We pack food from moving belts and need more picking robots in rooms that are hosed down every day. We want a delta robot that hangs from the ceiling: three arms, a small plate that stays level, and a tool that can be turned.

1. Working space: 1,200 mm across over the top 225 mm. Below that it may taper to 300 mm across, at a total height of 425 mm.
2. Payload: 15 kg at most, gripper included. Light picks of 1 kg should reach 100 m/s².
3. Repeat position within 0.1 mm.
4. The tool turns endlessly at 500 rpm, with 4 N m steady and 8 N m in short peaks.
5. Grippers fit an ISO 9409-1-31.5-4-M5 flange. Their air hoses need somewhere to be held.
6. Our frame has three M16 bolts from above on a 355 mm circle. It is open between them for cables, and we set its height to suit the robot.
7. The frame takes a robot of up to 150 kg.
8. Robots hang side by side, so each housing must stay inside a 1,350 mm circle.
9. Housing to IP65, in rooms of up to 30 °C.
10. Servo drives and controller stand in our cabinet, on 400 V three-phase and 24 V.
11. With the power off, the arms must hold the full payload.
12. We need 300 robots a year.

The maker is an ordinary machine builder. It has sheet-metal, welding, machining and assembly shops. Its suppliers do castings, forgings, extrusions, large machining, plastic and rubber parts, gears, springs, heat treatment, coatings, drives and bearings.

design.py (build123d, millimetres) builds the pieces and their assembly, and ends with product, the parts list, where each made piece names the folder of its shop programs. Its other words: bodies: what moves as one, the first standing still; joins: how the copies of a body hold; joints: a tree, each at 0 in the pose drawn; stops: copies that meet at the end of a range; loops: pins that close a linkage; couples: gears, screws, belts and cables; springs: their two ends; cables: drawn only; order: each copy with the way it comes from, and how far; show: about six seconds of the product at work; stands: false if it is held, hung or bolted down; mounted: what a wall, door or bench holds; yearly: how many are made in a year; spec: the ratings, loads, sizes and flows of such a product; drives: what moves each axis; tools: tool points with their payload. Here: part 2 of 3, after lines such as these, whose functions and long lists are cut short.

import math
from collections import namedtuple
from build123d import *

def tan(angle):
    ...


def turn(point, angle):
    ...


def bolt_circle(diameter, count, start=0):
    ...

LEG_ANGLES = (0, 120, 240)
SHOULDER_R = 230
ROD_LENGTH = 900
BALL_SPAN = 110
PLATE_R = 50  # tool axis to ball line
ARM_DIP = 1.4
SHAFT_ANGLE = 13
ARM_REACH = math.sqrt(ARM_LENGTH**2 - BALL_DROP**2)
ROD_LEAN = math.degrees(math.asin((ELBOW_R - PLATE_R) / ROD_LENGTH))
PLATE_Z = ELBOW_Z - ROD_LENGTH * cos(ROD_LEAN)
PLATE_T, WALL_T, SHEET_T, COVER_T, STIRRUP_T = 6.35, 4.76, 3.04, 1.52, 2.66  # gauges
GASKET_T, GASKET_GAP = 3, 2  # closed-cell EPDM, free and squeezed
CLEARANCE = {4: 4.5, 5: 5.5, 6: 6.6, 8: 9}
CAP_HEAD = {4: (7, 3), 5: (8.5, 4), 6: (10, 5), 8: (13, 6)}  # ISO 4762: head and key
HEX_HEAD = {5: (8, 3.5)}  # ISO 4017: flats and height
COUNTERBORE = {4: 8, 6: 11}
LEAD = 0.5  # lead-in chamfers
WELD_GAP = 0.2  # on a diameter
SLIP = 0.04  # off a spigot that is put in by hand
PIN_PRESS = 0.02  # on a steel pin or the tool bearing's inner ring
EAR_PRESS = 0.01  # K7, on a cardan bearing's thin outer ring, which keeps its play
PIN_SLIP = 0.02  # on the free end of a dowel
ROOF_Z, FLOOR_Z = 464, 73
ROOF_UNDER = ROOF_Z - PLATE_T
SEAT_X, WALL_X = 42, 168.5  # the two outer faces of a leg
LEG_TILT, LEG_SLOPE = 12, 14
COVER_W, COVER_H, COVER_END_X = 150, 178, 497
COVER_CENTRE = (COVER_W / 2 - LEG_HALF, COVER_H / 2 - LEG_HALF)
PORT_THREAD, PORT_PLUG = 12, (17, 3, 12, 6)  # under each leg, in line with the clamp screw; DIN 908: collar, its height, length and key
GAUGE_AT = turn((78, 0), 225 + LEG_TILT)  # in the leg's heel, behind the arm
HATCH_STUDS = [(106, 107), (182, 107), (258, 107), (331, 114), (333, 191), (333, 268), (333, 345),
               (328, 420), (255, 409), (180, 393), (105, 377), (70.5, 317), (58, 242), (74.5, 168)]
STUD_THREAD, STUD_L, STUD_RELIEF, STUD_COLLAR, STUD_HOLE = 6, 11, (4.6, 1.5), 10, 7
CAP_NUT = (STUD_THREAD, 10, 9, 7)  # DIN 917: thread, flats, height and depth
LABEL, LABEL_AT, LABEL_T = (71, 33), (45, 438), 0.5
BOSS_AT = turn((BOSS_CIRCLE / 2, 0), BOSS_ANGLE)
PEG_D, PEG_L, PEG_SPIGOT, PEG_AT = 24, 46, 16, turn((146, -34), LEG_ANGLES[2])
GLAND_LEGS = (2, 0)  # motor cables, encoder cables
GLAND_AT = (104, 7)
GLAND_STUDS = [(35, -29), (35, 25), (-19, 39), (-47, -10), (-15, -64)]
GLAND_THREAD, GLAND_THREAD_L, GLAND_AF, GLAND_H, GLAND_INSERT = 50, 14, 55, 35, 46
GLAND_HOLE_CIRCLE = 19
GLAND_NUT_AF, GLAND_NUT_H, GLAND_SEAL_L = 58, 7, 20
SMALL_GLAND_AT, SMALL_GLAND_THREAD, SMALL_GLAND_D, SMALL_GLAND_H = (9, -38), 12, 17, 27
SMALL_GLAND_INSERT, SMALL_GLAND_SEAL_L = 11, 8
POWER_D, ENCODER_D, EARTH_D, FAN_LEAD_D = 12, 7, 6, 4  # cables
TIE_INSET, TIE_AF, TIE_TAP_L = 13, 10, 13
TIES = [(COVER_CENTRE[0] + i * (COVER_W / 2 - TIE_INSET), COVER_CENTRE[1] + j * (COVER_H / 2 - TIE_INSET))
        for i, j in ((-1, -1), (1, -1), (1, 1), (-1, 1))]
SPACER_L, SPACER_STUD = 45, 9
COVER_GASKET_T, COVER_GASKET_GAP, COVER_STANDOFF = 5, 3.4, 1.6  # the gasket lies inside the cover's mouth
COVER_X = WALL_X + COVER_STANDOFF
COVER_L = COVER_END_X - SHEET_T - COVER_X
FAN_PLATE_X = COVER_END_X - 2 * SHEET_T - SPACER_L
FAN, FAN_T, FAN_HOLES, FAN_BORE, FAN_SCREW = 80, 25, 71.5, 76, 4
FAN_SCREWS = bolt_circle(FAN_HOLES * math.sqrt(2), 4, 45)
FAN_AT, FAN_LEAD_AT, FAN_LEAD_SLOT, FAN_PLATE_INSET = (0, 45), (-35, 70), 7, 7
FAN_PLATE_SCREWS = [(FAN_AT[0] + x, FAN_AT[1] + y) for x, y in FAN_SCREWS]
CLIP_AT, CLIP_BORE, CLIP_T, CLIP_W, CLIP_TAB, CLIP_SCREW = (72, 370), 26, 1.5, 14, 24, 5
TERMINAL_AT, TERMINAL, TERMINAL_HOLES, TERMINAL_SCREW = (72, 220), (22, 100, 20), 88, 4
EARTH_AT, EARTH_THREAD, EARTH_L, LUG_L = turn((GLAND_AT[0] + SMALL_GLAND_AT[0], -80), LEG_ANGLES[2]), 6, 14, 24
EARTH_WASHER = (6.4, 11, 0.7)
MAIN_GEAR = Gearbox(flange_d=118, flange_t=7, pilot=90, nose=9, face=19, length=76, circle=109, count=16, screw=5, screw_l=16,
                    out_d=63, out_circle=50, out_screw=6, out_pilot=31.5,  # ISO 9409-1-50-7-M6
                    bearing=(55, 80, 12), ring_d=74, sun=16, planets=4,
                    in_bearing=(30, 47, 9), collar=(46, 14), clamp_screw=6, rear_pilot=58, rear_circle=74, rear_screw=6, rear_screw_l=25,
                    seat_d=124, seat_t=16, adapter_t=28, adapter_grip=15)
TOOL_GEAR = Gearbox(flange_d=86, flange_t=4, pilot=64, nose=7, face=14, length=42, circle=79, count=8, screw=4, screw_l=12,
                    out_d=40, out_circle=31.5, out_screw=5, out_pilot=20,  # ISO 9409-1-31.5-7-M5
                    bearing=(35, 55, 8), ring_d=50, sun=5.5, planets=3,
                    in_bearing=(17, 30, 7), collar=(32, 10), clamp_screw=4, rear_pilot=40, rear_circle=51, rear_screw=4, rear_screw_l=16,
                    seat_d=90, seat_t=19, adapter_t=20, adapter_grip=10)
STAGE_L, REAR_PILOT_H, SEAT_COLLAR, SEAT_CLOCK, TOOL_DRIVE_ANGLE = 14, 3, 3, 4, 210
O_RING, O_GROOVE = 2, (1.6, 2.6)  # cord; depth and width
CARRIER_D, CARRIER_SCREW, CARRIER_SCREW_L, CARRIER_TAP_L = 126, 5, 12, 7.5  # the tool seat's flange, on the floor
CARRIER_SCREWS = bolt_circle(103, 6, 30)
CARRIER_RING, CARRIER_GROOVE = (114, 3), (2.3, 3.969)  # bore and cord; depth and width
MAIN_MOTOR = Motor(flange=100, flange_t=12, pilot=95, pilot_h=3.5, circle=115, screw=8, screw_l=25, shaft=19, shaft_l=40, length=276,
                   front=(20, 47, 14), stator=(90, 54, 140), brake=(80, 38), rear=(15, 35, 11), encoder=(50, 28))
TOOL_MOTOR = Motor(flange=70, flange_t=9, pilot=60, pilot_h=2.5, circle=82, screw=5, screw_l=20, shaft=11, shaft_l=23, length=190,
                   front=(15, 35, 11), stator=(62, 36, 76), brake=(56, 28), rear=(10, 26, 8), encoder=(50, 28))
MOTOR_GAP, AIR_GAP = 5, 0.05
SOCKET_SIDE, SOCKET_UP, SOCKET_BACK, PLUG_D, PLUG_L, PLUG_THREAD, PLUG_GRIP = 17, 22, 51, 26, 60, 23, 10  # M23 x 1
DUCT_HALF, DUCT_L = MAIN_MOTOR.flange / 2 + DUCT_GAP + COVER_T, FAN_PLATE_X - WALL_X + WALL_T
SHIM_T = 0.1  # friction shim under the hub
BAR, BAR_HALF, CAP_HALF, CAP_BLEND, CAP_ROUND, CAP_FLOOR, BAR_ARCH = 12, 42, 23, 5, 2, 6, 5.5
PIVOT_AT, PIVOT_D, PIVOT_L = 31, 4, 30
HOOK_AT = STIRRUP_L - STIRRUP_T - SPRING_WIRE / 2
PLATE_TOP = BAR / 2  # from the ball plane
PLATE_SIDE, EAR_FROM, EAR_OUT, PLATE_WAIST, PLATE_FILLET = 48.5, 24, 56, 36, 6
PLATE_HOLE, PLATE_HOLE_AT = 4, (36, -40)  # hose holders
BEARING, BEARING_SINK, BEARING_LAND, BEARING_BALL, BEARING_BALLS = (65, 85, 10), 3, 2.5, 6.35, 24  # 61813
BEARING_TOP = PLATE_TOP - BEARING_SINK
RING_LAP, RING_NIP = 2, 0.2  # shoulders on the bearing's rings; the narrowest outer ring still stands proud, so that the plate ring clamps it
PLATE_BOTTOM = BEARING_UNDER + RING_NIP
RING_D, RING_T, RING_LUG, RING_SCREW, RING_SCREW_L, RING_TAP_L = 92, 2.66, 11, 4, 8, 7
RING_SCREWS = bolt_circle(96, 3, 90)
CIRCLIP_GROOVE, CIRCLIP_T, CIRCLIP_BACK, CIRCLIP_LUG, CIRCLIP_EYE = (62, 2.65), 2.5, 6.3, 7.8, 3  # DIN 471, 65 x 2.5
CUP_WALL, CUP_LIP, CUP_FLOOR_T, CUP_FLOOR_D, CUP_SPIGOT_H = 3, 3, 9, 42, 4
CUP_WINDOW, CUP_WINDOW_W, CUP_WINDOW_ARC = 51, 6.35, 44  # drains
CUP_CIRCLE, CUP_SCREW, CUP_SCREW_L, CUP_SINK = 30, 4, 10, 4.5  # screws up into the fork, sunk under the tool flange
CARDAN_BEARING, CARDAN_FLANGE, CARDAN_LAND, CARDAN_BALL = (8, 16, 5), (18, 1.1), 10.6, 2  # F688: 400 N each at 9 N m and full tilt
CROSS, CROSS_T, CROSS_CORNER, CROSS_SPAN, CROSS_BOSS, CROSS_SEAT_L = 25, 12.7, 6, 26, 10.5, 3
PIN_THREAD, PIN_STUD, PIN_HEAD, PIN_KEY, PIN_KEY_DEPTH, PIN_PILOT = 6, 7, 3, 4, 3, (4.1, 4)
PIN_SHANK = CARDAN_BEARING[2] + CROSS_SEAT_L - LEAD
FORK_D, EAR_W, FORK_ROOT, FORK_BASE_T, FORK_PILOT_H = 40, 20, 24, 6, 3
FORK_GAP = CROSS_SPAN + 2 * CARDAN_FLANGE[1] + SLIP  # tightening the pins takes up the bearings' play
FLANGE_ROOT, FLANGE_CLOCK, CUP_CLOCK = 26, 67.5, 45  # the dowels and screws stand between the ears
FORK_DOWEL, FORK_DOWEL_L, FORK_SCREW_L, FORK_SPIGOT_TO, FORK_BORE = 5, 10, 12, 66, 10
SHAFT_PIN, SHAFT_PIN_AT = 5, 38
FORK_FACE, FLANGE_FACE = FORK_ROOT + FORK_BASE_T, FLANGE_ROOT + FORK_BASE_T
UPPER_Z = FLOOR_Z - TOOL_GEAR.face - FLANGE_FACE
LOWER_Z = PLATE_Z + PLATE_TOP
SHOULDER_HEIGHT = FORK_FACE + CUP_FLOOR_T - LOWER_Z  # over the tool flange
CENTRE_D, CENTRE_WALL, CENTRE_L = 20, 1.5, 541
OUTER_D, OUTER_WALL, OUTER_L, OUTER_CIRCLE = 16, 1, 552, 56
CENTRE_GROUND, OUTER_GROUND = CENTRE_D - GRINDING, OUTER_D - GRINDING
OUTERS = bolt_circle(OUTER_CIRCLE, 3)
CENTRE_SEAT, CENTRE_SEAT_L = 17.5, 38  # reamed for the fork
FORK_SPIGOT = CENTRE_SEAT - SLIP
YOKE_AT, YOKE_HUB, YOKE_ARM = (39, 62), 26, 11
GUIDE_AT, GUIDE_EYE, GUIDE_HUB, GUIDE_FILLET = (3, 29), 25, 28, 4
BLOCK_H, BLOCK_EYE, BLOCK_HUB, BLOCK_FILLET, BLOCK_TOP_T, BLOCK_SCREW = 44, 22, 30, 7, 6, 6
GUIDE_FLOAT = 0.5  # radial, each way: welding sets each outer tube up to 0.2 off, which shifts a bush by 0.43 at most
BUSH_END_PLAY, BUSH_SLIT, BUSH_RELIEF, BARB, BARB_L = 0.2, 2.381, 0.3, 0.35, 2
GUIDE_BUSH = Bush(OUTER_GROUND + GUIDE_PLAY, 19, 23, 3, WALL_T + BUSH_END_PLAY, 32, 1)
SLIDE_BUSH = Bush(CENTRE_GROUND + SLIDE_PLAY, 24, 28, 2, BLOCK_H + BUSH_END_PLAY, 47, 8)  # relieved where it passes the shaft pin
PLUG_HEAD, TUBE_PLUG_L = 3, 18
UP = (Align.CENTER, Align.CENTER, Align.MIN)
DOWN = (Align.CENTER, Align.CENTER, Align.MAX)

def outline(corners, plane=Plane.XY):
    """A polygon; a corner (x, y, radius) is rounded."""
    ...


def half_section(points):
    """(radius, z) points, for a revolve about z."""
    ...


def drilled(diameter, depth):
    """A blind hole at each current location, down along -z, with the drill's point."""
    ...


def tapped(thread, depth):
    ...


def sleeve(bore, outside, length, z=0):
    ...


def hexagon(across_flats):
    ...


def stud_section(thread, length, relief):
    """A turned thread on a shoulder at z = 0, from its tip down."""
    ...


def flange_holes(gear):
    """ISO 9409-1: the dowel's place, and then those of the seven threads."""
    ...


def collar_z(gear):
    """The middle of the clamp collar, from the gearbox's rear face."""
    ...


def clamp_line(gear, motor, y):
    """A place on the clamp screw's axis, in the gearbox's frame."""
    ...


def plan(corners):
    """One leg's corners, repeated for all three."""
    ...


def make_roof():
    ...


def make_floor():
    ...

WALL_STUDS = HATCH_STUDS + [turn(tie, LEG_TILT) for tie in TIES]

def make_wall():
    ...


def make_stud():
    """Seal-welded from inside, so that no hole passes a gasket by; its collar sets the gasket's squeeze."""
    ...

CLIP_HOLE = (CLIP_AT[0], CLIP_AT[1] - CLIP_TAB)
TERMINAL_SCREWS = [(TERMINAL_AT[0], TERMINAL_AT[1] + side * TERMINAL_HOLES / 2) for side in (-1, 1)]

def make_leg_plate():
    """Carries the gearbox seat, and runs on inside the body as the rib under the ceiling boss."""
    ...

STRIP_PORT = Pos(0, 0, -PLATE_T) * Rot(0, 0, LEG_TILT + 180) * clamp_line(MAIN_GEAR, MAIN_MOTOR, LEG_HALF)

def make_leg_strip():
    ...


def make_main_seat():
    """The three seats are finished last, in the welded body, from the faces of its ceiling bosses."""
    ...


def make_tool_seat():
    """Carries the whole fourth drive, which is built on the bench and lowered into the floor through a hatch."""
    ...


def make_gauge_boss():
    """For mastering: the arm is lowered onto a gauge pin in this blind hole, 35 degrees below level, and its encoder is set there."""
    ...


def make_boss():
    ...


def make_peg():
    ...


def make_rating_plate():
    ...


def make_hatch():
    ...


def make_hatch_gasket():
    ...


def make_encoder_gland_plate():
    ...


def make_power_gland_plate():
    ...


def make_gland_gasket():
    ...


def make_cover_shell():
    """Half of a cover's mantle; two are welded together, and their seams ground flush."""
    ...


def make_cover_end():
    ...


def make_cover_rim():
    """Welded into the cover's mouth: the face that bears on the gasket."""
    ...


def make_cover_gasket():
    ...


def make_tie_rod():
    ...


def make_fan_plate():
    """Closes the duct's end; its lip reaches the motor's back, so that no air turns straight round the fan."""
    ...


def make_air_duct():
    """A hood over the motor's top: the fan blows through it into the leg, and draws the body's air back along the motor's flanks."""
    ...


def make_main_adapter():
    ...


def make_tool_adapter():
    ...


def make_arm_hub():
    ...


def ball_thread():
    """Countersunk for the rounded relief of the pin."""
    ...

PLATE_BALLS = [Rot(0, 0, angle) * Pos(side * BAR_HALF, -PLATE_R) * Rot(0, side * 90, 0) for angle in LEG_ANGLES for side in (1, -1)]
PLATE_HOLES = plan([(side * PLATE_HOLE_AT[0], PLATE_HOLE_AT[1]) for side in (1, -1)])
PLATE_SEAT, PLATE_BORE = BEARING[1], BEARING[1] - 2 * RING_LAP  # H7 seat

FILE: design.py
def plate_outline():
    half = [(EAR_FROM - EAR_OUT + PLATE_SIDE, -PLATE_SIDE, PLATE_FILLET), (EAR_FROM, -EAR_OUT, 2), (BAR_HALF, -EAR_OUT)]
    return outline(plan([(-x, y, *r) for x, y, *r in half[::-1]] + half + [(BAR_HALF, -BAR_HALF * tan(30), PLATE_WAIST)]))


def make_tool_plate():
    bore = PLATE_SEAT / 2
    with BuildPart() as part:
        extrude(plate_outline().moved(Pos(0, 0, PLATE_BOTTOM)), PLATE_TOP - PLATE_BOTTOM)
        revolve(half_section([(0, PLATE_BOTTOM), (bore + LEAD, PLATE_BOTTOM), (bore, PLATE_BOTTOM + LEAD), (bore, BEARING_TOP), (PLATE_BORE / 2, BEARING_TOP),
                              (PLATE_BORE / 2, PLATE_TOP), (0, PLATE_TOP)]), Axis.Z, mode=Mode.SUBTRACT)
        with Locations(*PLATE_HOLES):
            Hole(PLATE_HOLE / 2)
        with Locations(*PLATE_BALLS):
            ball_thread()
        with Locations(*[Pos(*spot, PLATE_BOTTOM) * Rot(180, 0, 0) for spot in RING_SCREWS]):
            tapped(RING_SCREW, RING_TAP_L)
    return part.part


def make_plate_ring():
    """Clamps the bearing's outer ring up against the plate's shoulder."""
    with BuildPart() as part:
        with BuildSketch() as ring:
            Circle(RING_D / 2)
            with Locations(*RING_SCREWS):
                Circle(RING_LUG / 2)
            fillet([v for v in ring.vertices() if min((Vector(v) - Vector(spot)).length for spot in RING_SCREWS) < RING_LUG and Vector(v).length < RING_D / 2 + 0.01], RING_LUG)
            Circle(PLATE_BORE / 2, mode=Mode.SUBTRACT)
        extrude(amount=RING_T)
        with Locations(*RING_SCREWS):
            Hole(CLEARANCE[RING_SCREW] / 2)
    return part.part


CUP_BOTTOM = -FORK_FACE - CUP_FLOOR_T
CUP_SEAT = BEARING[0] + PIN_PRESS
CUP_GROOVE = -BEARING_SINK - BEARING[2]
CUP_KNEE = CUP_GROOVE - CIRCLIP_GROOVE[1] - CUP_LIP
CUP_DOWEL_AT, CUP_HOLES = flange_holes(TOOL_GEAR)[0], flange_holes(TOOL_GEAR)[1::2]  # ISO 9409-1-31.5-4-M5 for the tool
CUP_SCREWS = bolt_circle(CUP_CIRCLE, 4)[1:]
CUP_OUTSIDE = [(TOOL_GEAR.out_d / 2 - LEAD, CUP_BOTTOM), (TOOL_GEAR.out_d / 2, CUP_BOTTOM + LEAD), (TOOL_GEAR.out_d / 2, CUP_BOTTOM + CUP_SPIGOT_H),
               (CUP_FLOOR_D / 2 + 1, CUP_BOTTOM + CUP_SPIGOT_H), (CUP_SEAT / 2, CUP_KNEE),
               (CUP_SEAT / 2, -BEARING_SINK), (BEARING[0] / 2 + RING_LAP, -BEARING_SINK), (BEARING[0] / 2 + RING_LAP, 0)]
CUP_INSIDE = [(BEARING[0] / 2 - CUP_WALL + LEAD, 0), (BEARING[0] / 2 - CUP_WALL, -LEAD), (BEARING[0] / 2 - CUP_WALL, CUP_KNEE + 2), (CUP_FLOOR_D / 2, -FORK_FACE),
              (TOOL_GEAR.out_pilot / 2 + LEAD, -FORK_FACE), (TOOL_GEAR.out_pilot / 2, -FORK_FACE - LEAD), (TOOL_GEAR.out_pilot / 2, CUP_BOTTOM)]


def cup_windows():
    with BuildSketch() as sketch:
        for angle in range(0, 360, 90):
            SlotArc(Edge.make_circle(CUP_WINDOW / 2, start_angle=angle - CUP_WINDOW_ARC / 2, end_angle=angle + CUP_WINDOW_ARC / 2), CUP_WINDOW_W)
    return sketch.sketch


def make_tool_cup():
    """Turns in the plate's bearing, with the tool flange below; the windows let wash water out."""
    with BuildPart() as part:
        revolve(half_section(CUP_OUTSIDE + CUP_INSIDE), Axis.Z)
        add(sleeve(CIRCLIP_GROOVE[0], BEARING[1], CIRCLIP_GROOVE[1], CUP_GROOVE - CIRCLIP_GROOVE[1]), mode=Mode.SUBTRACT)
        extrude(cup_windows(), CUP_BOTTOM, dir=(0, 0, 1), mode=Mode.SUBTRACT)
        with Locations(*CUP_HOLES):
            Hole(TOOL_GEAR.out_screw / 2)
        with Locations(*[Pos(*spot, CUP_BOTTOM) * Rot(180, 0, 0) for spot in CUP_SCREWS]):
            CounterBoreHole(CLEARANCE[CUP_SCREW] / 2, COUNTERBORE[CUP_SCREW] / 2, CUP_SINK)
        with Locations(CUP_DOWEL_AT):
            Hole((FORK_DOWEL + PIN_SLIP) / 2)
    return part.part


# ================================================================== cardan joints and telescope
FLANGE_DOWEL_AT, *FLANGE_SCREWS = [turn(flange_holes(TOOL_GEAR)[i], FLANGE_CLOCK) for i in (0, 1, 4, 5)]
CUP_FORK_DOWEL_AT, *CUP_FORK_SCREWS = [turn(spot, CUP_CLOCK) for spot in (CUP_DOWEL_AT, *CUP_SCREWS)]
EAR_BORE = CARDAN_BEARING[1] - EAR_PRESS


def fork(root, back):
    """A turned blank, milled to two ears about the x axis as far up as z = root; each takes a flanged bearing from inside."""
    with BuildPart() as part:
        revolve(half_section([(0, -EAR_W), *back, (FORK_D / 2, root + FORK_BASE_T), (FORK_D / 2, -EAR_W)]), Axis.Z)
        with BuildSketch(Plane.YZ):
            with Locations((0, root)):
                Rectangle(2 * FORK_D, 2 * FORK_D, align=(Align.CENTER, Align.MAX))
                SlotOverall(2 * root + EAR_W, EAR_W, rotation=90, mode=Mode.SUBTRACT)
            Circle(EAR_BORE / 2)
        extrude(amount=FORK_D, both=True, mode=Mode.SUBTRACT)
        with Locations((0, 0, root)):
            Box(FORK_GAP, FORK_D, 2 * FORK_D, align=DOWN, mode=Mode.SUBTRACT)
    return part.part


def fork_pilot(face):
    pilot, top = (TOOL_GEAR.out_pilot - SLIP) / 2, face + FORK_PILOT_H
    return [(pilot - LEAD, top), (pilot, top - LEAD), (pilot, face)]


def piloted_fork(root, dowel_at, screws, hole):
    """A fork whose base lies on an ISO 9409-1-31.5 flange."""
    face = root + FORK_BASE_T
    with BuildPart() as part:
        add(fork(root, [(0, face + FORK_PILOT_H), *fork_pilot(face)]))
        with Locations(*[(*spot, face) for spot in screws]):
            Cylinder(hole / 2, FORK_BASE_T, align=DOWN, mode=Mode.SUBTRACT)
        with Locations((*dowel_at, face)):
            Cylinder((FORK_DOWEL - PIN_PRESS) / 2, FORK_BASE_T, align=DOWN, mode=Mode.SUBTRACT)
    return part.part


def make_flange_fork():
    """Screwed to the gearbox before the shaft is hung in it."""
    return piloted_fork(FLANGE_ROOT, FLANGE_DOWEL_AT, FLANGE_SCREWS, CLEARANCE[TOOL_GEAR.out_screw])


def make_cup_fork():
    """Tapped for the screws that come up through the tool cup."""
    return piloted_fork(FORK_ROOT, CUP_FORK_DOWEL_AT, CUP_FORK_SCREWS, CUP_SCREW)


FORK_NOSE = [(FORK_SPIGOT / 2 - LEAD, FORK_SPIGOT_TO), (FORK_SPIGOT / 2, FORK_SPIGOT_TO - LEAD), (FORK_SPIGOT / 2, FORK_FACE)]


def make_tube_fork():
    with BuildPart() as part:
        add(fork(FORK_ROOT, [(0, FORK_SPIGOT_TO), *FORK_NOSE]))
        Hole(FORK_BORE / 2)
        with Locations(Pos(0, 0, SHAFT_PIN_AT) * Rot(0, 90, 0)):
            Hole((SHAFT_PIN - PIN_PRESS) / 2)
    return part.part


CROSS_ARMS = [Rot(0, 0, angle) * Rot(0, 90, 0) for angle in (0, 180, 90, 270)]


def cross_outline(across=CROSS):
    a, b = across / 2, CROSS - CROSS_CORNER - across / 2
    return outline([turn(corner, angle) for angle in range(0, 360, 90) for corner in ((a, -b), (a, b))])


def make_cross():
    """Each boss takes a bearing's inner ring, which a cardan pin clamps against it."""
    with BuildPart() as part:
        extrude(cross_outline(), CROSS_T / 2, both=True)
        with Locations(*[arm * Pos(0, 0, CROSS_SPAN / 2) for arm in CROSS_ARMS]):
            Cylinder(CROSS_BOSS / 2, CROSS_SEAT_L, align=DOWN)
            Cylinder(CARDAN_BEARING[0] / 2, CROSS_SEAT_L, align=DOWN, mode=Mode.SUBTRACT)
        with Locations(CROSS_ARMS[0], CROSS_ARMS[2]):
            Hole(PIN_THREAD / 2)
    return part.part


PIN_TIP = [(r, -PIN_SHANK - z) for r, z in stud_section(PIN_THREAD, PIN_STUD, STUD_RELIEF)]
PIN_BODY = [((CARDAN_BEARING[0] - PIN_SLIP) / 2 - LEAD, -PIN_SHANK), ((CARDAN_BEARING[0] - PIN_SLIP) / 2, LEAD - PIN_SHANK), ((CARDAN_BEARING[0] - PIN_SLIP) / 2, 0),
            (CROSS_BOSS / 2, 0)]
PIN_TOP = [(CROSS_BOSS / 2, PIN_HEAD - LEAD), (CROSS_BOSS / 2 - LEAD, PIN_HEAD)]


def make_cardan_pin():
    """A fitted screw, set with threadlocker; with two of them out, the shaft comes off."""
    with BuildPart() as part:
        revolve(half_section([(0, -PIN_SHANK - PIN_STUD), *PIN_TIP, *PIN_BODY, *PIN_TOP, (0, PIN_HEAD)]), Axis.Z)
        with BuildSketch(Plane.XY.offset(PIN_HEAD)):
            hexagon(PIN_KEY)
        extrude(amount=-PIN_KEY_DEPTH, mode=Mode.SUBTRACT)
        with Locations((0, 0, PIN_HEAD)):
            drilled(*PIN_PILOT)
    return part.part


SHAFT_PIN_Z = CENTRE_L - SHAFT_PIN_AT + FORK_FACE


def make_centre_tube():
    with BuildPart() as part:
        add(sleeve(CENTRE_D - 2 * CENTRE_WALL, CENTRE_GROUND, CENTRE_L))
        with Locations((0, 0, CENTRE_L)):
            Cylinder(CENTRE_SEAT / 2, CENTRE_SEAT_L, align=DOWN, mode=Mode.SUBTRACT)
        with Locations(Pos(0, 0, SHAFT_PIN_Z) * Rot(90, 0, 0)):
            Hole((SHAFT_PIN - PIN_PRESS) / 2)
    return part.part


def make_outer_tube():
    return sleeve(OUTER_D - 2 * OUTER_WALL, OUTER_GROUND, OUTER_L)


TUBE_PLUG_SHANK = OUTER_D - 2 * OUTER_WALL - 0.1


def make_tube_plug():
    shank, end = TUBE_PLUG_SHANK / 2, PLUG_HEAD - TUBE_PLUG_L
    with BuildPart() as part:
        revolve(half_section([(BLOCK_SCREW / 2, end), (shank - LEAD, end), (shank, end + LEAD), (shank, 0), (OUTER_GROUND / 2, 0), (OUTER_GROUND / 2, PLUG_HEAD),
                              (BLOCK_SCREW / 2, PLUG_HEAD)]), Axis.Z)
    return part.part


def make_tube_cap():
    """Welded into an outer tube's lower end, to keep the wash water out."""
    with BuildPart() as part:
        Cylinder((OUTER_D - WELD_GAP) / 2 - OUTER_WALL, COVER_T, align=UP)
    return part.part


def trefoil(hub, eye, blend):
    """A hub and three eyes on the outer tubes' circle, joined by hollow blends."""
    pitch, near, far = OUTER_CIRCLE / 2, hub / 2 + blend, eye / 2 + blend
    x = (near**2 - far**2 + pitch**2) / (2 * pitch)
    centre, eye_at = Vector(x, math.sqrt(near**2 - x**2)), Vector(pitch, 0)
    on_hub, on_eye = centre * (hub / 2 / near), eye_at + (centre - eye_at) * (eye / 2 / far)
    waist = centre + ((on_hub + on_eye) / 2 - centre).normalized() * blend
    upper = [(v.X, v.Y) for v in (on_eye, waist, on_hub)]
    lobe = [(x, -y) for x, y in upper[::-1]] + [(pitch + eye / 2, 0)] + upper + [turn((hub / 2, 0), 60)]
    points = plan(lobe)
    with BuildSketch() as sketch:
        with BuildLine():
            for i in range(0, len(points), 2):
                ThreePointArc(points[i], points[i + 1], points[(i + 2) % len(points)])
        make_face()
    return sketch.sketch


def make_guide_star():
    """Each bush floats in a radial slot and follows its tube; the slots' flanks centre the shaft and carry its torque."""
    with BuildPart() as part:
        extrude(trefoil(GUIDE_HUB, GUIDE_EYE, GUIDE_FILLET), WALL_T)
        Hole((CENTRE_GROUND + WELD_GAP) / 2)
        with BuildSketch():
            with PolarLocations(OUTER_CIRCLE / 2, len(OUTERS)):
                SlotCenterToCenter(2 * GUIDE_FLOAT, GUIDE_BUSH.seat)
        extrude(amount=WALL_T, mode=Mode.SUBTRACT)
    return part.part


def make_yoke_star():
    with BuildPart() as part:
        with BuildSketch() as star:
            Circle(YOKE_HUB / 2)
            with PolarLocations(OUTER_CIRCLE / 4, 3):
                Rectangle(OUTER_CIRCLE / 2, YOKE_ARM)
            fillet([v for v in star.vertices() if abs(Vector(v).length - YOKE_HUB / 2) < 0.01], GUIDE_FILLET)
            with Locations(*OUTERS):
                Circle((OUTER_GROUND + WELD_GAP / 2) / 2, mode=Mode.SUBTRACT)
            Circle((FORK_SPIGOT + WELD_GAP) / 2, mode=Mode.SUBTRACT)
        extrude(amount=WALL_T)
    return part.part


BLOCK_BORE = OUTER_GROUND + SLIP


def make_slide_block():
    with BuildPart() as part:
        extrude(trefoil(BLOCK_HUB, BLOCK_EYE, BLOCK_FILLET), BLOCK_H)
        Hole(SLIDE_BUSH.seat / 2)
        Cone(SLIDE_BUSH.seat / 2 + LEAD, SLIDE_BUSH.seat / 2, LEAD, align=UP, mode=Mode.SUBTRACT)
        with Locations(*OUTERS):
            Hole(CLEARANCE[BLOCK_SCREW] / 2)
            Cylinder(BLOCK_BORE / 2, BLOCK_H - BLOCK_TOP_T, align=UP, mode=Mode.SUBTRACT)
            Cone(BLOCK_BORE / 2 + LEAD, BLOCK_BORE / 2, LEAD, align=UP, mode=Mode.SUBTRACT)
    return part.part


def bush_section(size):
    """A flanged plain bearing; the flange lies below z = 0."""
    bore, seat_r, barb, end = size.bore / 2, size.seat / 2, size.seat / 2 + BARB, size.length
    return [(bore, -size.flange_t), (size.flange_d / 2, -size.flange_t), (size.flange_d / 2, 0), (seat_r, 0), (seat_r, size.grip), (barb, size.grip),
            (barb, size.grip + LEAD), (seat_r, size.grip + BARB_L), (seat_r, end - LEAD), (seat_r - LEAD, end),
            (bore + BUSH_RELIEF, end), (bore + BUSH_RELIEF, end - size.relief), (bore, end - size.relief - LEAD)]


def bush(size):
    """The slit lets the barb pass the seat; the bush then springs out against it, and the tube keeps it spread."""
    with BuildPart() as part:
        revolve(half_section(bush_section(size)), Axis.Z)
        Box(size.flange_d, BUSH_SLIT, 3 * size.length, align=(Align.MIN, Align.CENTER, Align.CENTER), mode=Mode.SUBTRACT)
    return part.part


def make_guide_bush():
    return bush(GUIDE_BUSH)


def make_slide_bush():
    return bush(SLIDE_BUSH)


# ================================================================== bought: planetary flange gearboxes
def gear_stations(gear):
    """Along the axis: the two output bearings and the input bearing."""
    width = gear.bearing[2]
    return -gear.flange_t, 3 * width + 1 - gear.flange_t, gear.length - 4 - gear.in_bearing[2]


def rear_thread_l(gear):
    return gear.rear_screw_l - gear.adapter_grip + 2


def gearbox_housing(gear):
    first, second, third = gear_stations(gear)
    seat_r, width, ring_r = gear.bearing[1] / 2, gear.bearing[2], gear.ring_d / 2
    pilot, mouth, in_seat = (gear.pilot - SLIP) / 2, gear.in_bearing[0] / 2 + 2, gear.in_bearing[1] / 2
    with BuildPart() as part:
        revolve(half_section([(seat_r, first), (gear.flange_d / 2, first), (gear.flange_d / 2, 0), (pilot, 0), (pilot, gear.seat_t), (pilot - 1, gear.seat_t + 2),
                              (pilot - 1, gear.length), ((gear.rear_pilot - SLIP) / 2, gear.length), ((gear.rear_pilot - SLIP) / 2, gear.length + REAR_PILOT_H),
                              (mouth, gear.length + REAR_PILOT_H), (mouth, gear.length - 4), (in_seat, gear.length - 4), (in_seat, third - 1), (ring_r, third - 1),
                              (ring_r, second + width), (seat_r, second + width), (seat_r, second), (ring_r, second), (ring_r, first + width), (seat_r, first + width)]), Axis.Z)
        with Locations(*bolt_circle(gear.circle, gear.count, SEAT_CLOCK)):
            Hole(CLEARANCE[gear.screw] / 2)
        with Locations(*[(*spot, gear.length) for spot in bolt_circle(gear.rear_circle, 4)]):
            Cylinder(gear.rear_screw / 2, rear_thread_l(gear), align=DOWN, mode=Mode.SUBTRACT)
    return part.part


def gearbox_seal(gear):
    """The nose ring with the output's lip seal."""
    lip, outside, front = (gear.out_d + AIR_GAP) / 2, gear.pilot / 2, -gear.flange_t - gear.nose
    with BuildPart() as part:
        revolve(half_section([(lip, front + 1), (lip + 7, front + 1), (lip + 7, front), (outside - 1, front), (outside, front + 1), (outside, -gear.flange_t),
                              (lip + 3, -gear.flange_t), (lip, front + 4)]), Axis.Z)
    return part.part


def out_thread_l(gear):
    return gear.face - gear.flange_t - 0.5


def gearbox_output(gear):
    first, second, _ = gear_stations(gear)
    journal, width, flange = (gear.bearing[0] - AIR_GAP) / 2, gear.bearing[2], gear.out_d / 2
    with BuildPart() as part:
        revolve(half_section([(0, 4 - gear.face), (gear.out_pilot / 2, 4 - gear.face), (gear.out_pilot / 2, -gear.face), (flange, -gear.face), (flange, first - AIR_GAP),
                              (journal, first - AIR_GAP), (journal, second + width), (gear.sun / 2 + 0.2, second + width), (gear.sun / 2 + 0.2, first + width), (0, first + width)]), Axis.Z)
        with Locations(*[(*spot, first + width + 2) for spot in bolt_circle((gear.ring_d + gear.sun) / 2, gear.planets)]):
            Cylinder((gear.ring_d - gear.sun) / 4 - 0.4, 2 * width - 3, align=UP)
        dowel_at, *threads = [(*spot, -gear.face) for spot in flange_holes(gear)]
        with Locations(*threads):
            Cylinder(gear.out_screw / 2, out_thread_l(gear), align=UP, mode=Mode.SUBTRACT)
        with Locations(dowel_at):
            Cylinder((gear.out_screw + PIN_SLIP) / 2, gear.out_screw + 1, align=UP, mode=Mode.SUBTRACT)
    return part.part


STAGE_Z = gear_stations(MAIN_GEAR)[1] + MAIN_GEAR.bearing[2] + 1


def make_main_gear_stage():
    """The first stage's carrier with three planets, and the output stage's sun."""
    gear = MAIN_GEAR
    with BuildPart() as part:
        with Locations((0, 0, STAGE_Z)):
            Cylinder(gear.sun / 2, STAGE_Z + gear.flange_t - gear.bearing[2] - 1, align=DOWN)
            Cylinder(gear.bearing[0] / 2, 4, align=UP)
        with Locations(*[(*spot, STAGE_Z + 4) for spot in bolt_circle((gear.ring_d + gear.sun) / 2, 3)]):
            Cylinder((gear.ring_d - gear.sun) / 4 - 0.4, STAGE_L - 1, align=UP)
    return part.part


def clamp_place(gear, motor):
    return clamp_line(gear, motor, gear.clamp_screw - 1)


def gearbox_input(gear, motor):
    """The sun pinion with the slit clamp hub for the motor's shaft."""
    first, _, third = gear_stations(gear)
    sun_from = STAGE_Z + 5 if gear is MAIN_GEAR else first + gear.bearing[2] + 1
    journal, bore, collar = (gear.in_bearing[0] - AIR_GAP) / 2, motor.shaft / 2, gear.collar[0] / 2
    low = gear.length + collar_z(gear) - gear.collar[1] / 2
    top, floor = low + gear.collar[1], gear.length + gear.adapter_t - motor.shaft_l - 1
    with BuildPart() as part:
        revolve(half_section([(0, sun_from), (gear.sun / 2, sun_from), (gear.sun / 2, third - 1.5), (journal, third - 1.5), (journal, low), (collar, low), (collar, top),
                              (bore, top), (bore, floor), (0, floor)]), Axis.Z)
        with Locations((collar, 0, low)):
            Box(2 * collar, 1.5, gear.collar[1], align=UP, mode=Mode.SUBTRACT)
        with Locations(clamp_place(gear, motor)):
            Cylinder(COUNTERBORE[gear.clamp_screw] / 2, collar, align=UP, mode=Mode.SUBTRACT)
            Cylinder(CLEARANCE[gear.clamp_screw] / 2, gear.clamp_screw - 1, align=DOWN, mode=Mode.SUBTRACT)
            Cylinder(gear.clamp_screw / 2, 2 * collar, align=DOWN, mode=Mode.SUBTRACT)
    return part.part


# ================================================================== bought: synchronous servo motors
def motor_stations(motor):
    """Along the axis: the stator, the brake, the rear bearing and the encoder."""
    stator = 4 * MOTOR_GAP + motor.front[2]
    brake = stator + motor.stator[2] + 2 * MOTOR_GAP
    rear = brake + motor.brake[1] + 2
    return stator, brake, rear, rear + motor.rear[2] + 3


def socket_places(motor):
    """The shoulders of the two M23 sockets, power and encoder, facing the drive end."""
    return [Pos(side * SOCKET_SIDE, motor.flange / 2 + SOCKET_UP, motor.length - SOCKET_BACK) * Rot(180, 0, 0) for side in (1, -1)]


def motor_case(motor):
    stator, _, rear, encoder = motor_stations(motor)
    half, relief = motor.flange / 2, CAP_HEAD[motor.screw][0] / 2 + 1.5
    room, front, back = motor.stator[0] / 2, MOTOR_GAP + motor.front[2], rear + motor.rear[2]
    with BuildPart() as part:
        with BuildSketch():
            RectangleRounded(motor.flange, motor.flange, motor.screw)
        extrude(amount=motor.length)
        with BuildSketch(Plane.XY.offset(motor.flange_t)):
            with Locations(*bolt_circle(motor.circle + 2 * relief * math.sqrt(2), 4, 45)):
                RectangleRounded(4 * relief, 4 * relief, relief)
        extrude(amount=motor.length, mode=Mode.SUBTRACT)
        Cylinder((motor.pilot - SLIP) / 2, motor.pilot_h, align=DOWN)
        with Locations((0, half + 2, motor.length - SOCKET_BACK + 16)):
            Box(2 * SOCKET_SIDE + PLUG_D, 4, 34)
        for place in socket_places(motor):
            with Locations(place):
                Cylinder(PLUG_THREAD / 2, PLUG_GRIP, align=UP)
                Cylinder(PLUG_D / 2 - 0.5, 28, align=DOWN)
            with Locations(place * Pos(0, 0, -16) * Rot(-90, 0, 0)):
                Cylinder(PLUG_D / 2 - 3, SOCKET_UP, align=UP)
        revolve(half_section([(0, -motor.pilot_h), (motor.front[0] / 2 + 0.5, -motor.pilot_h), (motor.front[0] / 2 + 0.5, MOTOR_GAP), (motor.front[1] / 2, MOTOR_GAP),
                              (motor.front[1] / 2, front + MOTOR_GAP), (room, front + MOTOR_GAP), (room, rear), (motor.rear[1] / 2, rear), (motor.rear[1] / 2, back),
                              (motor.rear[0] / 2 + 2, back), (motor.rear[0] / 2 + 2, encoder), (room - 2, encoder), (room - 2, motor.length - 3), (0, motor.length - 3)]),
                Axis.Z, mode=Mode.SUBTRACT)
        with Locations(*bolt_circle(motor.circle, 4, 45)):
            Cylinder(CLEARANCE[motor.screw] / 2, 2 * motor.flange_t, mode=Mode.SUBTRACT)
    return part.part


def motor_stator(motor):
    """The laminated core with its winding heads."""
    z = motor_stations(motor)[0]
    outside, bore, end = motor.stator[0] / 2, motor.stator[1] / 2, z + motor.stator[2]
    with BuildPart() as part:
        revolve(half_section([(bore, z), (bore + 2, z), (bore + 2, z - 8, 3), (outside - 3, z - 8, 3), (outside - 3, z), (outside, z),
                              (outside, end), (outside - 3, end), (outside - 3, end + 8, 3), (bore + 2, end + 8, 3), (bore + 2, end), (bore, end)]), Axis.Z)
    return part.part

def motor_rotor(motor):
    stator, _, rear, encoder = motor_stations(motor)
    journal, tail, magnets = (motor.front[0] - AIR_GAP) / 2, (motor.rear[0] - AIR_GAP) / 2, motor.stator[1] / 2 - 0.8
    shaft, shoulder = motor.shaft / 2, MOTOR_GAP + motor.front[2] + AIR_GAP
    with BuildPart() as part:
        revolve(half_section([(0, -motor.shaft_l), (shaft - 1, -motor.shaft_l), (shaft, 1 - motor.shaft_l), (shaft, 0), (journal, 0), (journal, shoulder), (journal + 3, shoulder),
                              (journal + 3, stator), (magnets, stator), (magnets, stator + motor.stator[2]), (journal, stator + motor.stator[2]), (journal, rear - AIR_GAP),
                              (tail, rear - AIR_GAP), (tail, encoder + 15), (0, encoder + 15)]), Axis.Z)
    return part.part


def motor_brake(motor):
    return sleeve(motor.front[0] + 0.5, motor.brake[0], motor.brake[1] + 2, motor_stations(motor)[1])


def motor_encoder(motor):
    with BuildPart() as part:
        with Locations((0, 0, motor_stations(motor)[3])):
            Cylinder(motor.encoder[0] / 2, motor.encoder[1], align=UP)
            Cylinder(motor.rear[0] / 2, 16, align=UP, mode=Mode.SUBTRACT)
    return part.part


def make_motor_plug():
    r = PLUG_D / 2
    with BuildPart() as part:
        revolve(half_section([(PLUG_THREAD / 2, 0), (r, 0), (r, 18), (r - 1.5, 20), (r - 1.5, PLUG_L - 14), (r - 1, PLUG_L - 13), (r - 1, PLUG_L - 3), (r - 4, PLUG_L),
                              (0, PLUG_L), (0, PLUG_GRIP + 1), (PLUG_THREAD / 2, PLUG_GRIP + 1)]), Axis.Z)
    return part.part


# ================================================================== bought: bearing, glands, fans and wiring
BALL_CIRCLE = (BEARING[0] + BEARING[1]) / 2


def bearing_ring(bore, outside):
    with BuildPart() as part:
        add(sleeve(bore, outside, BEARING[2]))
        with Locations((0, 0, BEARING[2] / 2)):
            Torus(BALL_CIRCLE / 2, (BEARING_BALL + AIR_GAP) / 2, mode=Mode.SUBTRACT)
    return part.part


def make_bearing_balls():
    with BuildPart() as part:
        add(sleeve(BALL_CIRCLE - 3.5, BALL_CIRCLE + 3.5, 3, BEARING[2] / 2 - 1.5))
        with Locations((0, 0, BEARING[2] / 2)):
            with PolarLocations(BALL_CIRCLE / 2, BEARING_BALLS, 180 / BEARING_BALLS):
                Sphere(BEARING_BALL / 2)
    return part.part


def make_cup_ring():
    """A circlip, widest at its back, with an eye for the pliers in each end."""
    bore = CIRCLIP_GROOVE[0] / 2
    with BuildPart() as part:
        with BuildSketch():
            with Locations((0, -CIRCLIP_BACK / 4)):
                Circle(bore + 3 * CIRCLIP_BACK / 4)
            with Locations(*[turn((0, bore + CIRCLIP_LUG / 2 - 0.1), side * 10) for side in (1, -1)]):
                Circle(CIRCLIP_LUG / 2)
                Circle(CIRCLIP_EYE / 2, mode=Mode.SUBTRACT)
            Circle(bore, mode=Mode.SUBTRACT)
            Rectangle(2 * CIRCLIP_T, BEARING[1], align=(Align.CENTER, Align.MIN), mode=Mode.SUBTRACT)
        extrude(amount=CIRCLIP_T)
    return part.part


def cardan_race(play, mode):
    with Locations((0, 0, CARDAN_BEARING[2] / 2)):
        Torus((CARDAN_BEARING[0] + CARDAN_BEARING[1]) / 4, (CARDAN_BALL + play) / 2, mode=mode)


def make_cardan_inner_ring():
    with BuildPart() as part:
        add(sleeve(CARDAN_BEARING[0], CARDAN_LAND, CARDAN_BEARING[2]))
        cardan_race(0, Mode.ADD)  # the balls in their cage
    return part.part


def make_cardan_outer_ring():
    """With its flange and its two seals."""
    with BuildPart() as part:
        add(sleeve(CARDAN_LAND + AIR_GAP, *CARDAN_BEARING[1:]))
        add(sleeve(CARDAN_LAND + AIR_GAP, *CARDAN_FLANGE))
        cardan_race(AIR_GAP, Mode.SUBTRACT)
    return part.part


def make_gland():
    r = GLAND_AF / 2
    with BuildPart() as part:
        with BuildSketch(Plane.XY, Plane.XY.offset(12)):
            hexagon(GLAND_AF)
        extrude(amount=8)
        Cylinder(r + 2.5, GLAND_H, align=UP, mode=Mode.INTERSECT)
        revolve(half_section([(0, -GLAND_THREAD_L), (GLAND_THREAD / 2, -GLAND_THREAD_L), (GLAND_THREAD / 2, 0), (r - 0.3, 0), (r - 0.3, GLAND_H - 7, 12), (r - 3, GLAND_H), (0, GLAND_H)]), Axis.Z)
        Hole(GLAND_INSERT / 2 - 2)
        with Locations((0, 0, GLAND_H)):
            Cylinder(GLAND_INSERT / 2, GLAND_SEAL_L, align=DOWN, mode=Mode.SUBTRACT)
    return part.part


GLAND_HOLES = bolt_circle(GLAND_HOLE_CIRCLE, 4, 45)


def gland_seal(cable):
    with BuildPart() as part:
        with Locations((0, 0, GLAND_H)):
            Cylinder(GLAND_INSERT / 2, GLAND_SEAL_L, align=DOWN)
        with Locations(*GLAND_HOLES):
            Hole(cable / 2 + 0.1)
    return part.part


def make_small_gland():
    with BuildPart() as part:
        with BuildSketch():
            hexagon(SMALL_GLAND_D - 2)
        extrude(amount=5)
        revolve(half_section([(0, -8), (SMALL_GLAND_THREAD / 2, -8), (SMALL_GLAND_THREAD / 2, 0), (SMALL_GLAND_THREAD / 2 + 1, 0), (SMALL_GLAND_THREAD / 2 + 1, 8),
                              (SMALL_GLAND_D / 2, 8), (SMALL_GLAND_D / 2, SMALL_GLAND_H, 3), (0, SMALL_GLAND_H)]), Axis.Z)
        Hole(EARTH_D / 2 + 0.5)
        with Locations((0, 0, SMALL_GLAND_H)):
            Cylinder(SMALL_GLAND_INSERT / 2, SMALL_GLAND_SEAL_L, align=DOWN, mode=Mode.SUBTRACT)
    return part.part


def make_small_gland_seal():
    return sleeve(EARTH_D + 0.2, SMALL_GLAND_INSERT, SMALL_GLAND_SEAL_L, SMALL_GLAND_H - SMALL_GLAND_SEAL_L)


def make_fan():
    with BuildPart() as part:
        with BuildSketch():
            RectangleRounded(FAN, FAN, 4)
            Circle(FAN_BORE / 2, mode=Mode.SUBTRACT)
        extrude(amount=FAN_T)
        Cylinder(17, FAN_T - 2, align=UP)
        with PolarLocations(FAN_BORE / 4 + 8, 4, 45):
            Box(FAN_BORE / 2 - 12, 3, 2.5, align=UP)
        with Locations(*[Rot(0, 0, 360 * i / 7) * Pos(24, 0, 13) * Rot(50, 0, 0) for i in range(7)]):
            Box(22, 19, 1.2)
        with Locations(*FAN_SCREWS):
            Hole(CLEARANCE[FAN_SCREW] / 2)
    return part.part


def make_cable_clip():
    with BuildPart() as part:
        with BuildSketch(Plane.YZ):
            with Locations((CLIP_TAB, CLIP_BORE / 2 + CLIP_T)):
                Circle(CLIP_BORE / 2 + CLIP_T - 0.1)
            with Locations((-CLIP_W / 2, 0)):
                Rectangle(CLIP_TAB + CLIP_W / 2, CLIP_T, align=Align.MIN)
            with Locations((CLIP_TAB, CLIP_BORE / 2 + CLIP_T)):
                Circle(CLIP_BORE / 2, mode=Mode.SUBTRACT)
        extrude(amount=CLIP_W / 2, both=True)
        Hole(CLEARANCE[CLIP_SCREW] / 2)
    return part.part


TERMINAL_WAYS = [14 * (i - 1.5) for i in range(4)]


def make_terminal_strip():
    with BuildPart() as part:
        Box(TERMINAL[0], TERMINAL[1], 6, align=UP)
        Box(TERMINAL[0], TERMINAL_HOLES - 14, TERMINAL[2], align=UP)
        with Locations(*[(0, way, TERMINAL[2]) for way in TERMINAL_WAYS]):
            Hole(FAN_LEAD_D / 2 + 0.5, 8)
        with Locations(*[(0, side * TERMINAL_HOLES / 2) for side in (-1, 1)]):
            Hole(CLEARANCE[TERMINAL_SCREW] / 2)
    return part.part


def make_earth_stud():
    with BuildPart() as part:
        Cylinder(EARTH_THREAD, 2, align=UP)
        Cylinder(EARTH_THREAD / 2, EARTH_L + 2, align=UP)
    return part.part


def make_earth_lug():
    with BuildPart() as part:
        Cylinder(EARTH_THREAD, 1, align=UP)
        with Locations((LUG_L / 2, 0)):
            Box(LUG_L - 6, 5, 1, align=UP)
        with Locations(Pos(LUG_L, 0, EARTH_D / 2) * Rot(0, 90, 0)):
            Cylinder(EARTH_D / 2 + 0.5, 10, align=DOWN)
        Hole(EARTH_THREAD / 2 + 0.2)
    return part.part


# ================================================================== bought: fasteners
def cap_screw(thread, length):
    head, key = CAP_HEAD[thread]
    with BuildPart() as part:
        Cylinder(head / 2, thread, align=UP)
        chamfer(part.edges().sort_by(Axis.Z)[-1], thread / 12)
        Cylinder(thread / 2, length, align=DOWN)
        with BuildSketch(Plane.XY.offset(thread)):
            hexagon(key)
        extrude(amount=-0.55 * thread, mode=Mode.SUBTRACT)
    return part.part


def hex_body(flats, height):
    with BuildPart() as part:
        with BuildSketch():
            hexagon(flats)
        extrude(amount=height)
        revolve(half_section([(0, 0), (0.6 * flats, 0), (0.6 * flats, height - 0.08 * flats), (0.48 * flats, height), (0, height)]), Axis.Z, mode=Mode.INTERSECT)
    return part.part


def hex_screw(thread, length):
    with BuildPart() as part:
        add(hex_body(*HEX_HEAD[thread]))
        Cylinder(thread / 2, length, align=DOWN)
    return part.part


def nut(thread, flats, height, depth=None):
    with BuildPart() as part:
        add(hex_body(flats, height))
        Cylinder(thread / 2, depth or height, align=UP, mode=Mode.SUBTRACT)
    return part.part


def make_port_plug():
    collar, height, length, key = PORT_PLUG
    with BuildPart() as part:
        Cylinder(collar / 2, height, align=UP)
        Cylinder(PORT_THREAD / 2, length, align=DOWN)
        with BuildSketch(Plane.XY.offset(height)):
            hexagon(key)
        extrude(amount=-key, mode=Mode.SUBTRACT)
    return part.part


def make_spacer():
    with BuildPart() as part:
        add(nut(STUD_THREAD, TIE_AF, SPACER_L, STUD_L))
        with Locations((0, 0, SPACER_L)):
            Cylinder(STUD_THREAD / 2, SPACER_STUD, align=UP)
    return part.part


def make_hub_shim():
    with BuildPart() as part:
        add(sleeve(MAIN_GEAR.out_pilot + LEAD, MAIN_GEAR.out_d - 1, SHIM_T))
        with Locations(*flange_holes(MAIN_GEAR)):
            Hole(CLEARANCE[MAIN_GEAR.out_screw] / 2)
    return part.part


def dowel(diameter, length):
    with BuildPart() as part:
        Cylinder(diameter / 2, length, align=UP)
        chamfer(part.edges().filter_by(GeomType.CIRCLE), diameter / 10)
    return part.part


def o_ring(bore, cord=O_RING):
    with BuildPart() as part:
        Torus((bore + cord) / 2, cord / 2)
    return part.part


# ================================================================== where everything sits
def up(z):
    return Pos(0, 0, z)


def each(frames, *places):
    return [frame * place for frame in frames for place in places]


def spots(points, z=0, then=Location()):
    return [Pos(*point, z) * then for point in points]


FLIP = Rot(180, 0, 0)
BODY = up(SHOULDER_HEIGHT)
LEGS = [BODY * Rot(0, 0, angle) for angle in LEG_ANGLES]
SIDES = each(LEGS, Location(Plane(origin=(0, -SHOULDER_R, 0), x_dir=(0, 1, 0), z_dir=(1, 0, 0))))
COVERS = each(SIDES, Rot(0, 0, LEG_TILT))
RIBS = each(SIDES, up(SEAT_X + PLATE_T))
GLAND_PLATES = [LEGS[leg] * Pos(*GLAND_AT, ROOF_Z + GASKET_GAP) for leg in GLAND_LEGS]
GLANDS = [GLAND_PLATES[0] * up(WALL_T), GLAND_PLATES[1] * up(WALL_T) * Rot(0, 0, 13)]
SMALL_GLAND = GLAND_PLATES[0] * Pos(*SMALL_GLAND_AT, WALL_T)
TERMINAL_STRIP = RIBS[GLAND_LEGS[0]] * Pos(TERMINAL_AT)
EARTH = BODY * Pos(*EARTH_AT, FLOOR_Z + PLATE_T) * Rot(0, 0, LEG_ANGLES[2] + 90)

MAIN_GEARS = each(COVERS, up(SEAT_X))
MAIN_CLAMPS = each(MAIN_GEARS, Rot(0, 0, 180))  # the screw's head points down, to the port in the leg
MAIN_ADAPTERS = each(MAIN_CLAMPS, up(MAIN_GEAR.length))
MAIN_MOTORS = each(MAIN_GEARS, up(MAIN_GEAR.length + MAIN_GEAR.adapter_t))
TOOL_DRIVE = BODY * up(FLOOR_Z) * Rot(0, 0, TOOL_DRIVE_ANGLE)
TOOL_ADAPTER = TOOL_DRIVE * up(TOOL_GEAR.length)
TOOL_SERVO = TOOL_ADAPTER * up(TOOL_GEAR.adapter_t)
PLUGS = each(MAIN_MOTORS, *socket_places(MAIN_MOTOR)) + each([TOOL_SERVO], *socket_places(TOOL_MOTOR))

ARMS = each(SIDES, Rot(0, 0, 180 + ARM_DIP))
ELBOWS = each(ARMS, Location(Plane(origin=(ARM_REACH, 0, 0), x_dir=(0, 0, 1), z_dir=(1, 0, 0))))
PLATE = BODY * up(PLATE_Z)
RODS = each(LEGS, *[Pos(side * BALL_SPAN / 2, -PLATE_R, PLATE_Z) * Rot(ROD_LEAN, 0, 0) * Rot(0, 0, 90 - 90 * side) for side in (1, -1)])
ROD_ENDS = each(RODS, Location(), up(ROD_LENGTH) * FLIP)  # of each rod: at the plate, at the elbow
PIVOTS = each(ROD_ENDS, up(PIVOT_AT) * Rot(0, 0, 180))
SPRINGS = [PIVOTS[4 * leg + end] * Pos(HOOK_AT, 0) * Rot(0, 90, 0) for leg in range(3) for end in (0, 1)]

SHAFT = BODY * Rot(0, 0, SHAFT_ANGLE)
CARDANS = [SHAFT * up(UPPER_Z), SHAFT * up(LOWER_Z) * FLIP]
TRUNNIONS = each(CARDANS, *[arm * up(FORK_GAP / 2 - CARDAN_FLANGE[1]) for arm in CROSS_ARMS])  # the bearings' flanged faces
TOOL_CUP = SHAFT * up(LOWER_Z) * Rot(0, 0, -CUP_CLOCK)


def many(piece, places):
    return [place * piece for place in places]


if __name__ == "__main__":
    main_first, main_second, main_third = gear_stations(MAIN_GEAR)
    tool_first, tool_second, tool_third = gear_stations(TOOL_GEAR)
    assembly = Compound(children=[
        BODY * up(FLOOR_Z) * make_floor(),  # Floor-1
        BODY * up(ROOF_UNDER) * make_roof(),  # Roof-1
        *many(make_wall(), each(SIDES, up(WALL_X - WALL_T))),  # Wall
        *many(make_stud(), each(SIDES, *spots(WALL_STUDS, WALL_X)) + each(GLAND_PLATES, *spots(GLAND_STUDS, -GASKET_GAP))),  # Stud
        *many(make_leg_plate(), each(SIDES, up(SEAT_X))),  # Leg plate
        *many(make_leg_strip(), RIBS),  # Leg strip
        *many(make_main_seat(), MAIN_GEARS),  # Main seat
        *many(make_gauge_boss(), each(SIDES, Pos(*GAUGE_AT, SEAT_X))),  # Gauge boss
        *many(make_boss(), each(LEGS, Pos(*BOSS_AT, ROOF_Z))),  # Ceiling boss
        BODY * Pos(*PEG_AT, FLOOR_Z) * FLIP * make_peg(),  # Peg-1
        SIDES[2] * Pos(*LABEL_AT, WALL_X) * make_rating_plate(),  # Rating plate-1

        *many(make_hatch_gasket(), each(SIDES, up(WALL_X))),  # Hatch gasket
        *many(make_hatch(), each(SIDES, up(WALL_X + GASKET_GAP))),  # Hatch
        *many(nut(*CAP_NUT), each(SIDES, *spots(HATCH_STUDS, WALL_X + GASKET_GAP + WALL_T))),  # Hatch nut
        *many(make_gland_gasket(), each(GLAND_PLATES, up(-GASKET_GAP))),  # Gland gasket
        GLAND_PLATES[0] * make_power_gland_plate(),  # Power gland plate-1
        GLAND_PLATES[1] * make_encoder_gland_plate(),  # Encoder gland plate-1
        *many(nut(*CAP_NUT), each(GLAND_PLATES, *spots(GLAND_STUDS, WALL_T))),  # Gland plate nut
        *many(make_gland(), each(GLANDS, Rot(0, 0, 13))),  # Gland
        GLANDS[0] * gland_seal(POWER_D),  # Power gland seal-1
        GLANDS[1] * gland_seal(ENCODER_D),  # Encoder gland seal-1
        *many(nut(GLAND_THREAD, GLAND_NUT_AF, GLAND_NUT_H), each(GLAND_PLATES, Rot(0, 0, 13) * FLIP)),  # Gland nut
        SMALL_GLAND * Rot(0, 0, 13) * make_small_gland(),  # Small gland-1
        SMALL_GLAND * make_small_gland_seal(),  # Small gland seal-1

        *many(make_tie_rod(), each(COVERS, *spots(TIES, WALL_X + GASKET_GAP))),  # Tie rod
        *many(make_fan_plate(), each(COVERS, up(FAN_PLATE_X))),  # Fan plate
        *many(make_air_duct(), each(COVERS, up(FAN_PLATE_X - DUCT_L))),  # Air duct
        *many(make_fan(), each(COVERS, Pos(*FAN_AT, FAN_PLATE_X + SHEET_T))),  # Fan
        *many(cap_screw(FAN_SCREW, 30), each(COVERS, *spots(FAN_PLATE_SCREWS, FAN_PLATE_X + SHEET_T + FAN_T))),  # Fan screw
        *many(make_spacer(), each(COVERS, *spots(TIES, FAN_PLATE_X + SHEET_T))),  # Cover spacer
        *many(make_cover_gasket(), each(COVERS, up(WALL_X))),  # Cover gasket
        *many(make_cover_shell(), each(COVERS, up(COVER_X), Pos(2 * COVER_CENTRE[0], 2 * COVER_CENTRE[1], COVER_X) * Rot(0, 0, 180))),  # Cover shell
        *many(make_cover_rim(), each(COVERS, up(WALL_X + COVER_GASKET_GAP))),  # Cover rim
        *many(make_cover_end(), each(COVERS, up(COVER_X + COVER_L))),  # Cover end
        *many(nut(*CAP_NUT), each(COVERS, *spots(TIES, COVER_END_X))),  # Cover nut

        *many(o_ring(MAIN_GEAR.pilot), each(MAIN_GEARS, up(O_GROOVE[1] / 2))),  # Main O-ring
        *many(gearbox_housing(MAIN_GEAR), MAIN_GEARS),  # Main gear housing
        *many(gearbox_seal(MAIN_GEAR), MAIN_GEARS),  # Main gear seal
        *many(sleeve(*MAIN_GEAR.bearing), each(MAIN_GEARS, up(main_first), up(main_second))),  # Main output bearing
        *many(sleeve(*MAIN_GEAR.in_bearing), each(MAIN_GEARS, up(main_third))),  # Main input bearing
        *many(gearbox_output(MAIN_GEAR), each(ARMS, up(SEAT_X))),  # Main gear output
        *many(make_main_gear_stage(), MAIN_GEARS),  # Main gear stage
        *many(gearbox_input(MAIN_GEAR, MAIN_MOTOR), MAIN_CLAMPS),  # Main gear input
        *many(cap_screw(MAIN_GEAR.clamp_screw, 16), each(MAIN_CLAMPS, clamp_place(MAIN_GEAR, MAIN_MOTOR))),  # Main clamp screw
        *many(hex_screw(MAIN_GEAR.screw, MAIN_GEAR.screw_l), each(MAIN_GEARS, *spots(bolt_circle(MAIN_GEAR.circle, MAIN_GEAR.count, SEAT_CLOCK), -MAIN_GEAR.flange_t, FLIP))),  # Main gear screw
        *many(make_main_adapter(), MAIN_ADAPTERS),  # Main adapter
        *many(cap_screw(MAIN_GEAR.rear_screw, MAIN_GEAR.rear_screw_l), each(MAIN_ADAPTERS, *spots(bolt_circle(MAIN_GEAR.rear_circle, 4), MAIN_GEAR.adapter_grip))),  # Main adapter screw
        *many(make_port_plug(), each(RIBS, STRIP_PORT)),  # Main access screw
        *many(motor_case(MAIN_MOTOR), MAIN_MOTORS),  # Main motor case
        *many(motor_stator(MAIN_MOTOR), MAIN_MOTORS),  # Main stator
        *many(motor_rotor(MAIN_MOTOR), MAIN_MOTORS),  # Main rotor
        *many(sleeve(*MAIN_MOTOR.front), each(MAIN_MOTORS, up(MOTOR_GAP))),  # Main motor front bearing
        *many(sleeve(*MAIN_MOTOR.rear), each(MAIN_MOTORS, up(motor_stations(MAIN_MOTOR)[2]))),  # Main motor rear bearing
        *many(motor_brake(MAIN_MOTOR), MAIN_MOTORS),  # Main brake
        *many(motor_encoder(MAIN_MOTOR), MAIN_MOTORS),  # Main encoder
        *many(cap_screw(MAIN_MOTOR.screw, MAIN_MOTOR.screw_l), each(MAIN_MOTORS, *spots(bolt_circle(MAIN_MOTOR.circle, 4, 45), MAIN_MOTOR.flange_t))),  # Main motor screw

        TOOL_DRIVE * make_tool_seat(),  # Tool seat-1
        TOOL_DRIVE * up(PLATE_T + CARRIER_GROOVE[0] / 2) * o_ring(*CARRIER_RING),  # Seat O-ring-1
        *many(hex_screw(CARRIER_SCREW, CARRIER_SCREW_L), each([TOOL_DRIVE], *spots(CARRIER_SCREWS, 0, FLIP))),  # Seat screw
        TOOL_DRIVE * up(O_GROOVE[1] / 2) * o_ring(TOOL_GEAR.pilot),  # Tool O-ring-1
        TOOL_DRIVE * gearbox_housing(TOOL_GEAR),  # Tool gear housing-1
        TOOL_DRIVE * gearbox_seal(TOOL_GEAR),  # Tool gear seal-1
        *many(sleeve(*TOOL_GEAR.bearing), each([TOOL_DRIVE], up(tool_first), up(tool_second))),  # Tool output bearing
        TOOL_DRIVE * up(tool_third) * sleeve(*TOOL_GEAR.in_bearing),  # Tool input bearing-1
        SHAFT * up(FLOOR_Z) * Rot(0, 0, FLANGE_CLOCK) * gearbox_output(TOOL_GEAR),  # Tool gear output-1
        TOOL_DRIVE * gearbox_input(TOOL_GEAR, TOOL_MOTOR),  # Tool gear input-1
        TOOL_DRIVE * clamp_place(TOOL_GEAR, TOOL_MOTOR) * cap_screw(TOOL_GEAR.clamp_screw, 12),  # Tool clamp screw-1
        *many(cap_screw(TOOL_GEAR.screw, TOOL_GEAR.screw_l), each([TOOL_DRIVE], *spots(bolt_circle(TOOL_GEAR.circle, TOOL_GEAR.count, SEAT_CLOCK), -TOOL_GEAR.flange_t, FLIP))),  # Tool gear screw
        TOOL_ADAPTER * make_tool_adapter(),  # Tool adapter-1
        *many(cap_screw(TOOL_GEAR.rear_screw, TOOL_GEAR.rear_screw_l), each([TOOL_ADAPTER], *spots(bolt_circle(TOOL_GEAR.rear_circle, 4), TOOL_GEAR.adapter_grip))),  # Tool adapter screw
        TOOL_SERVO * motor_case(TOOL_MOTOR),  # Tool motor case-1
        TOOL_SERVO * motor_stator(TOOL_MOTOR),  # Tool stator-1
        TOOL_SERVO * motor_rotor(TOOL_MOTOR),  # Tool rotor-1
        TOOL_SERVO * up(MOTOR_GAP) * sleeve(*TOOL_MOTOR.front),  # Tool motor front bearing-1
        TOOL_SERVO * up(motor_stations(TOOL_MOTOR)[2]) * sleeve(*TOOL_MOTOR.rear),  # Tool motor rear bearing-1
        TOOL_SERVO * motor_brake(TOOL_MOTOR),  # Tool brake-1
        TOOL_SERVO * motor_encoder(TOOL_MOTOR),  # Tool encoder-1
        *many(cap_screw(TOOL_MOTOR.screw, TOOL_MOTOR.screw_l), each([TOOL_SERVO], *spots(bolt_circle(TOOL_MOTOR.circle, 4, 45), TOOL_MOTOR.flange_t))),  # Tool motor screw

        *many(make_motor_plug(), PLUGS),  # Motor plug
        *many(make_cable_clip(), each(RIBS, Pos(CLIP_HOLE))),  # Cable clip
        *many(cap_screw(CLIP_SCREW, 8), each(RIBS, Pos(*CLIP_HOLE, CLIP_T))),  # Clip screw
        TERMINAL_STRIP * make_terminal_strip(),  # Terminal strip-1
        *many(cap_screw(TERMINAL_SCREW, 12), each([RIBS[GLAND_LEGS[0]]], *spots(TERMINAL_SCREWS, 6))),  # Terminal screw
        EARTH * make_earth_stud(),  # Earth stud-1
        EARTH * up(2) * make_earth_lug(),  # Earth lug-1
        EARTH * up(3) * sleeve(*EARTH_WASHER),  # Earth washer-1
        EARTH * up(3 + EARTH_WASHER[2]) * nut(EARTH_THREAD, 10, 5.2),  # Earth nut-1

        *many(make_arm_hub(), ARMS),  # Arm hub
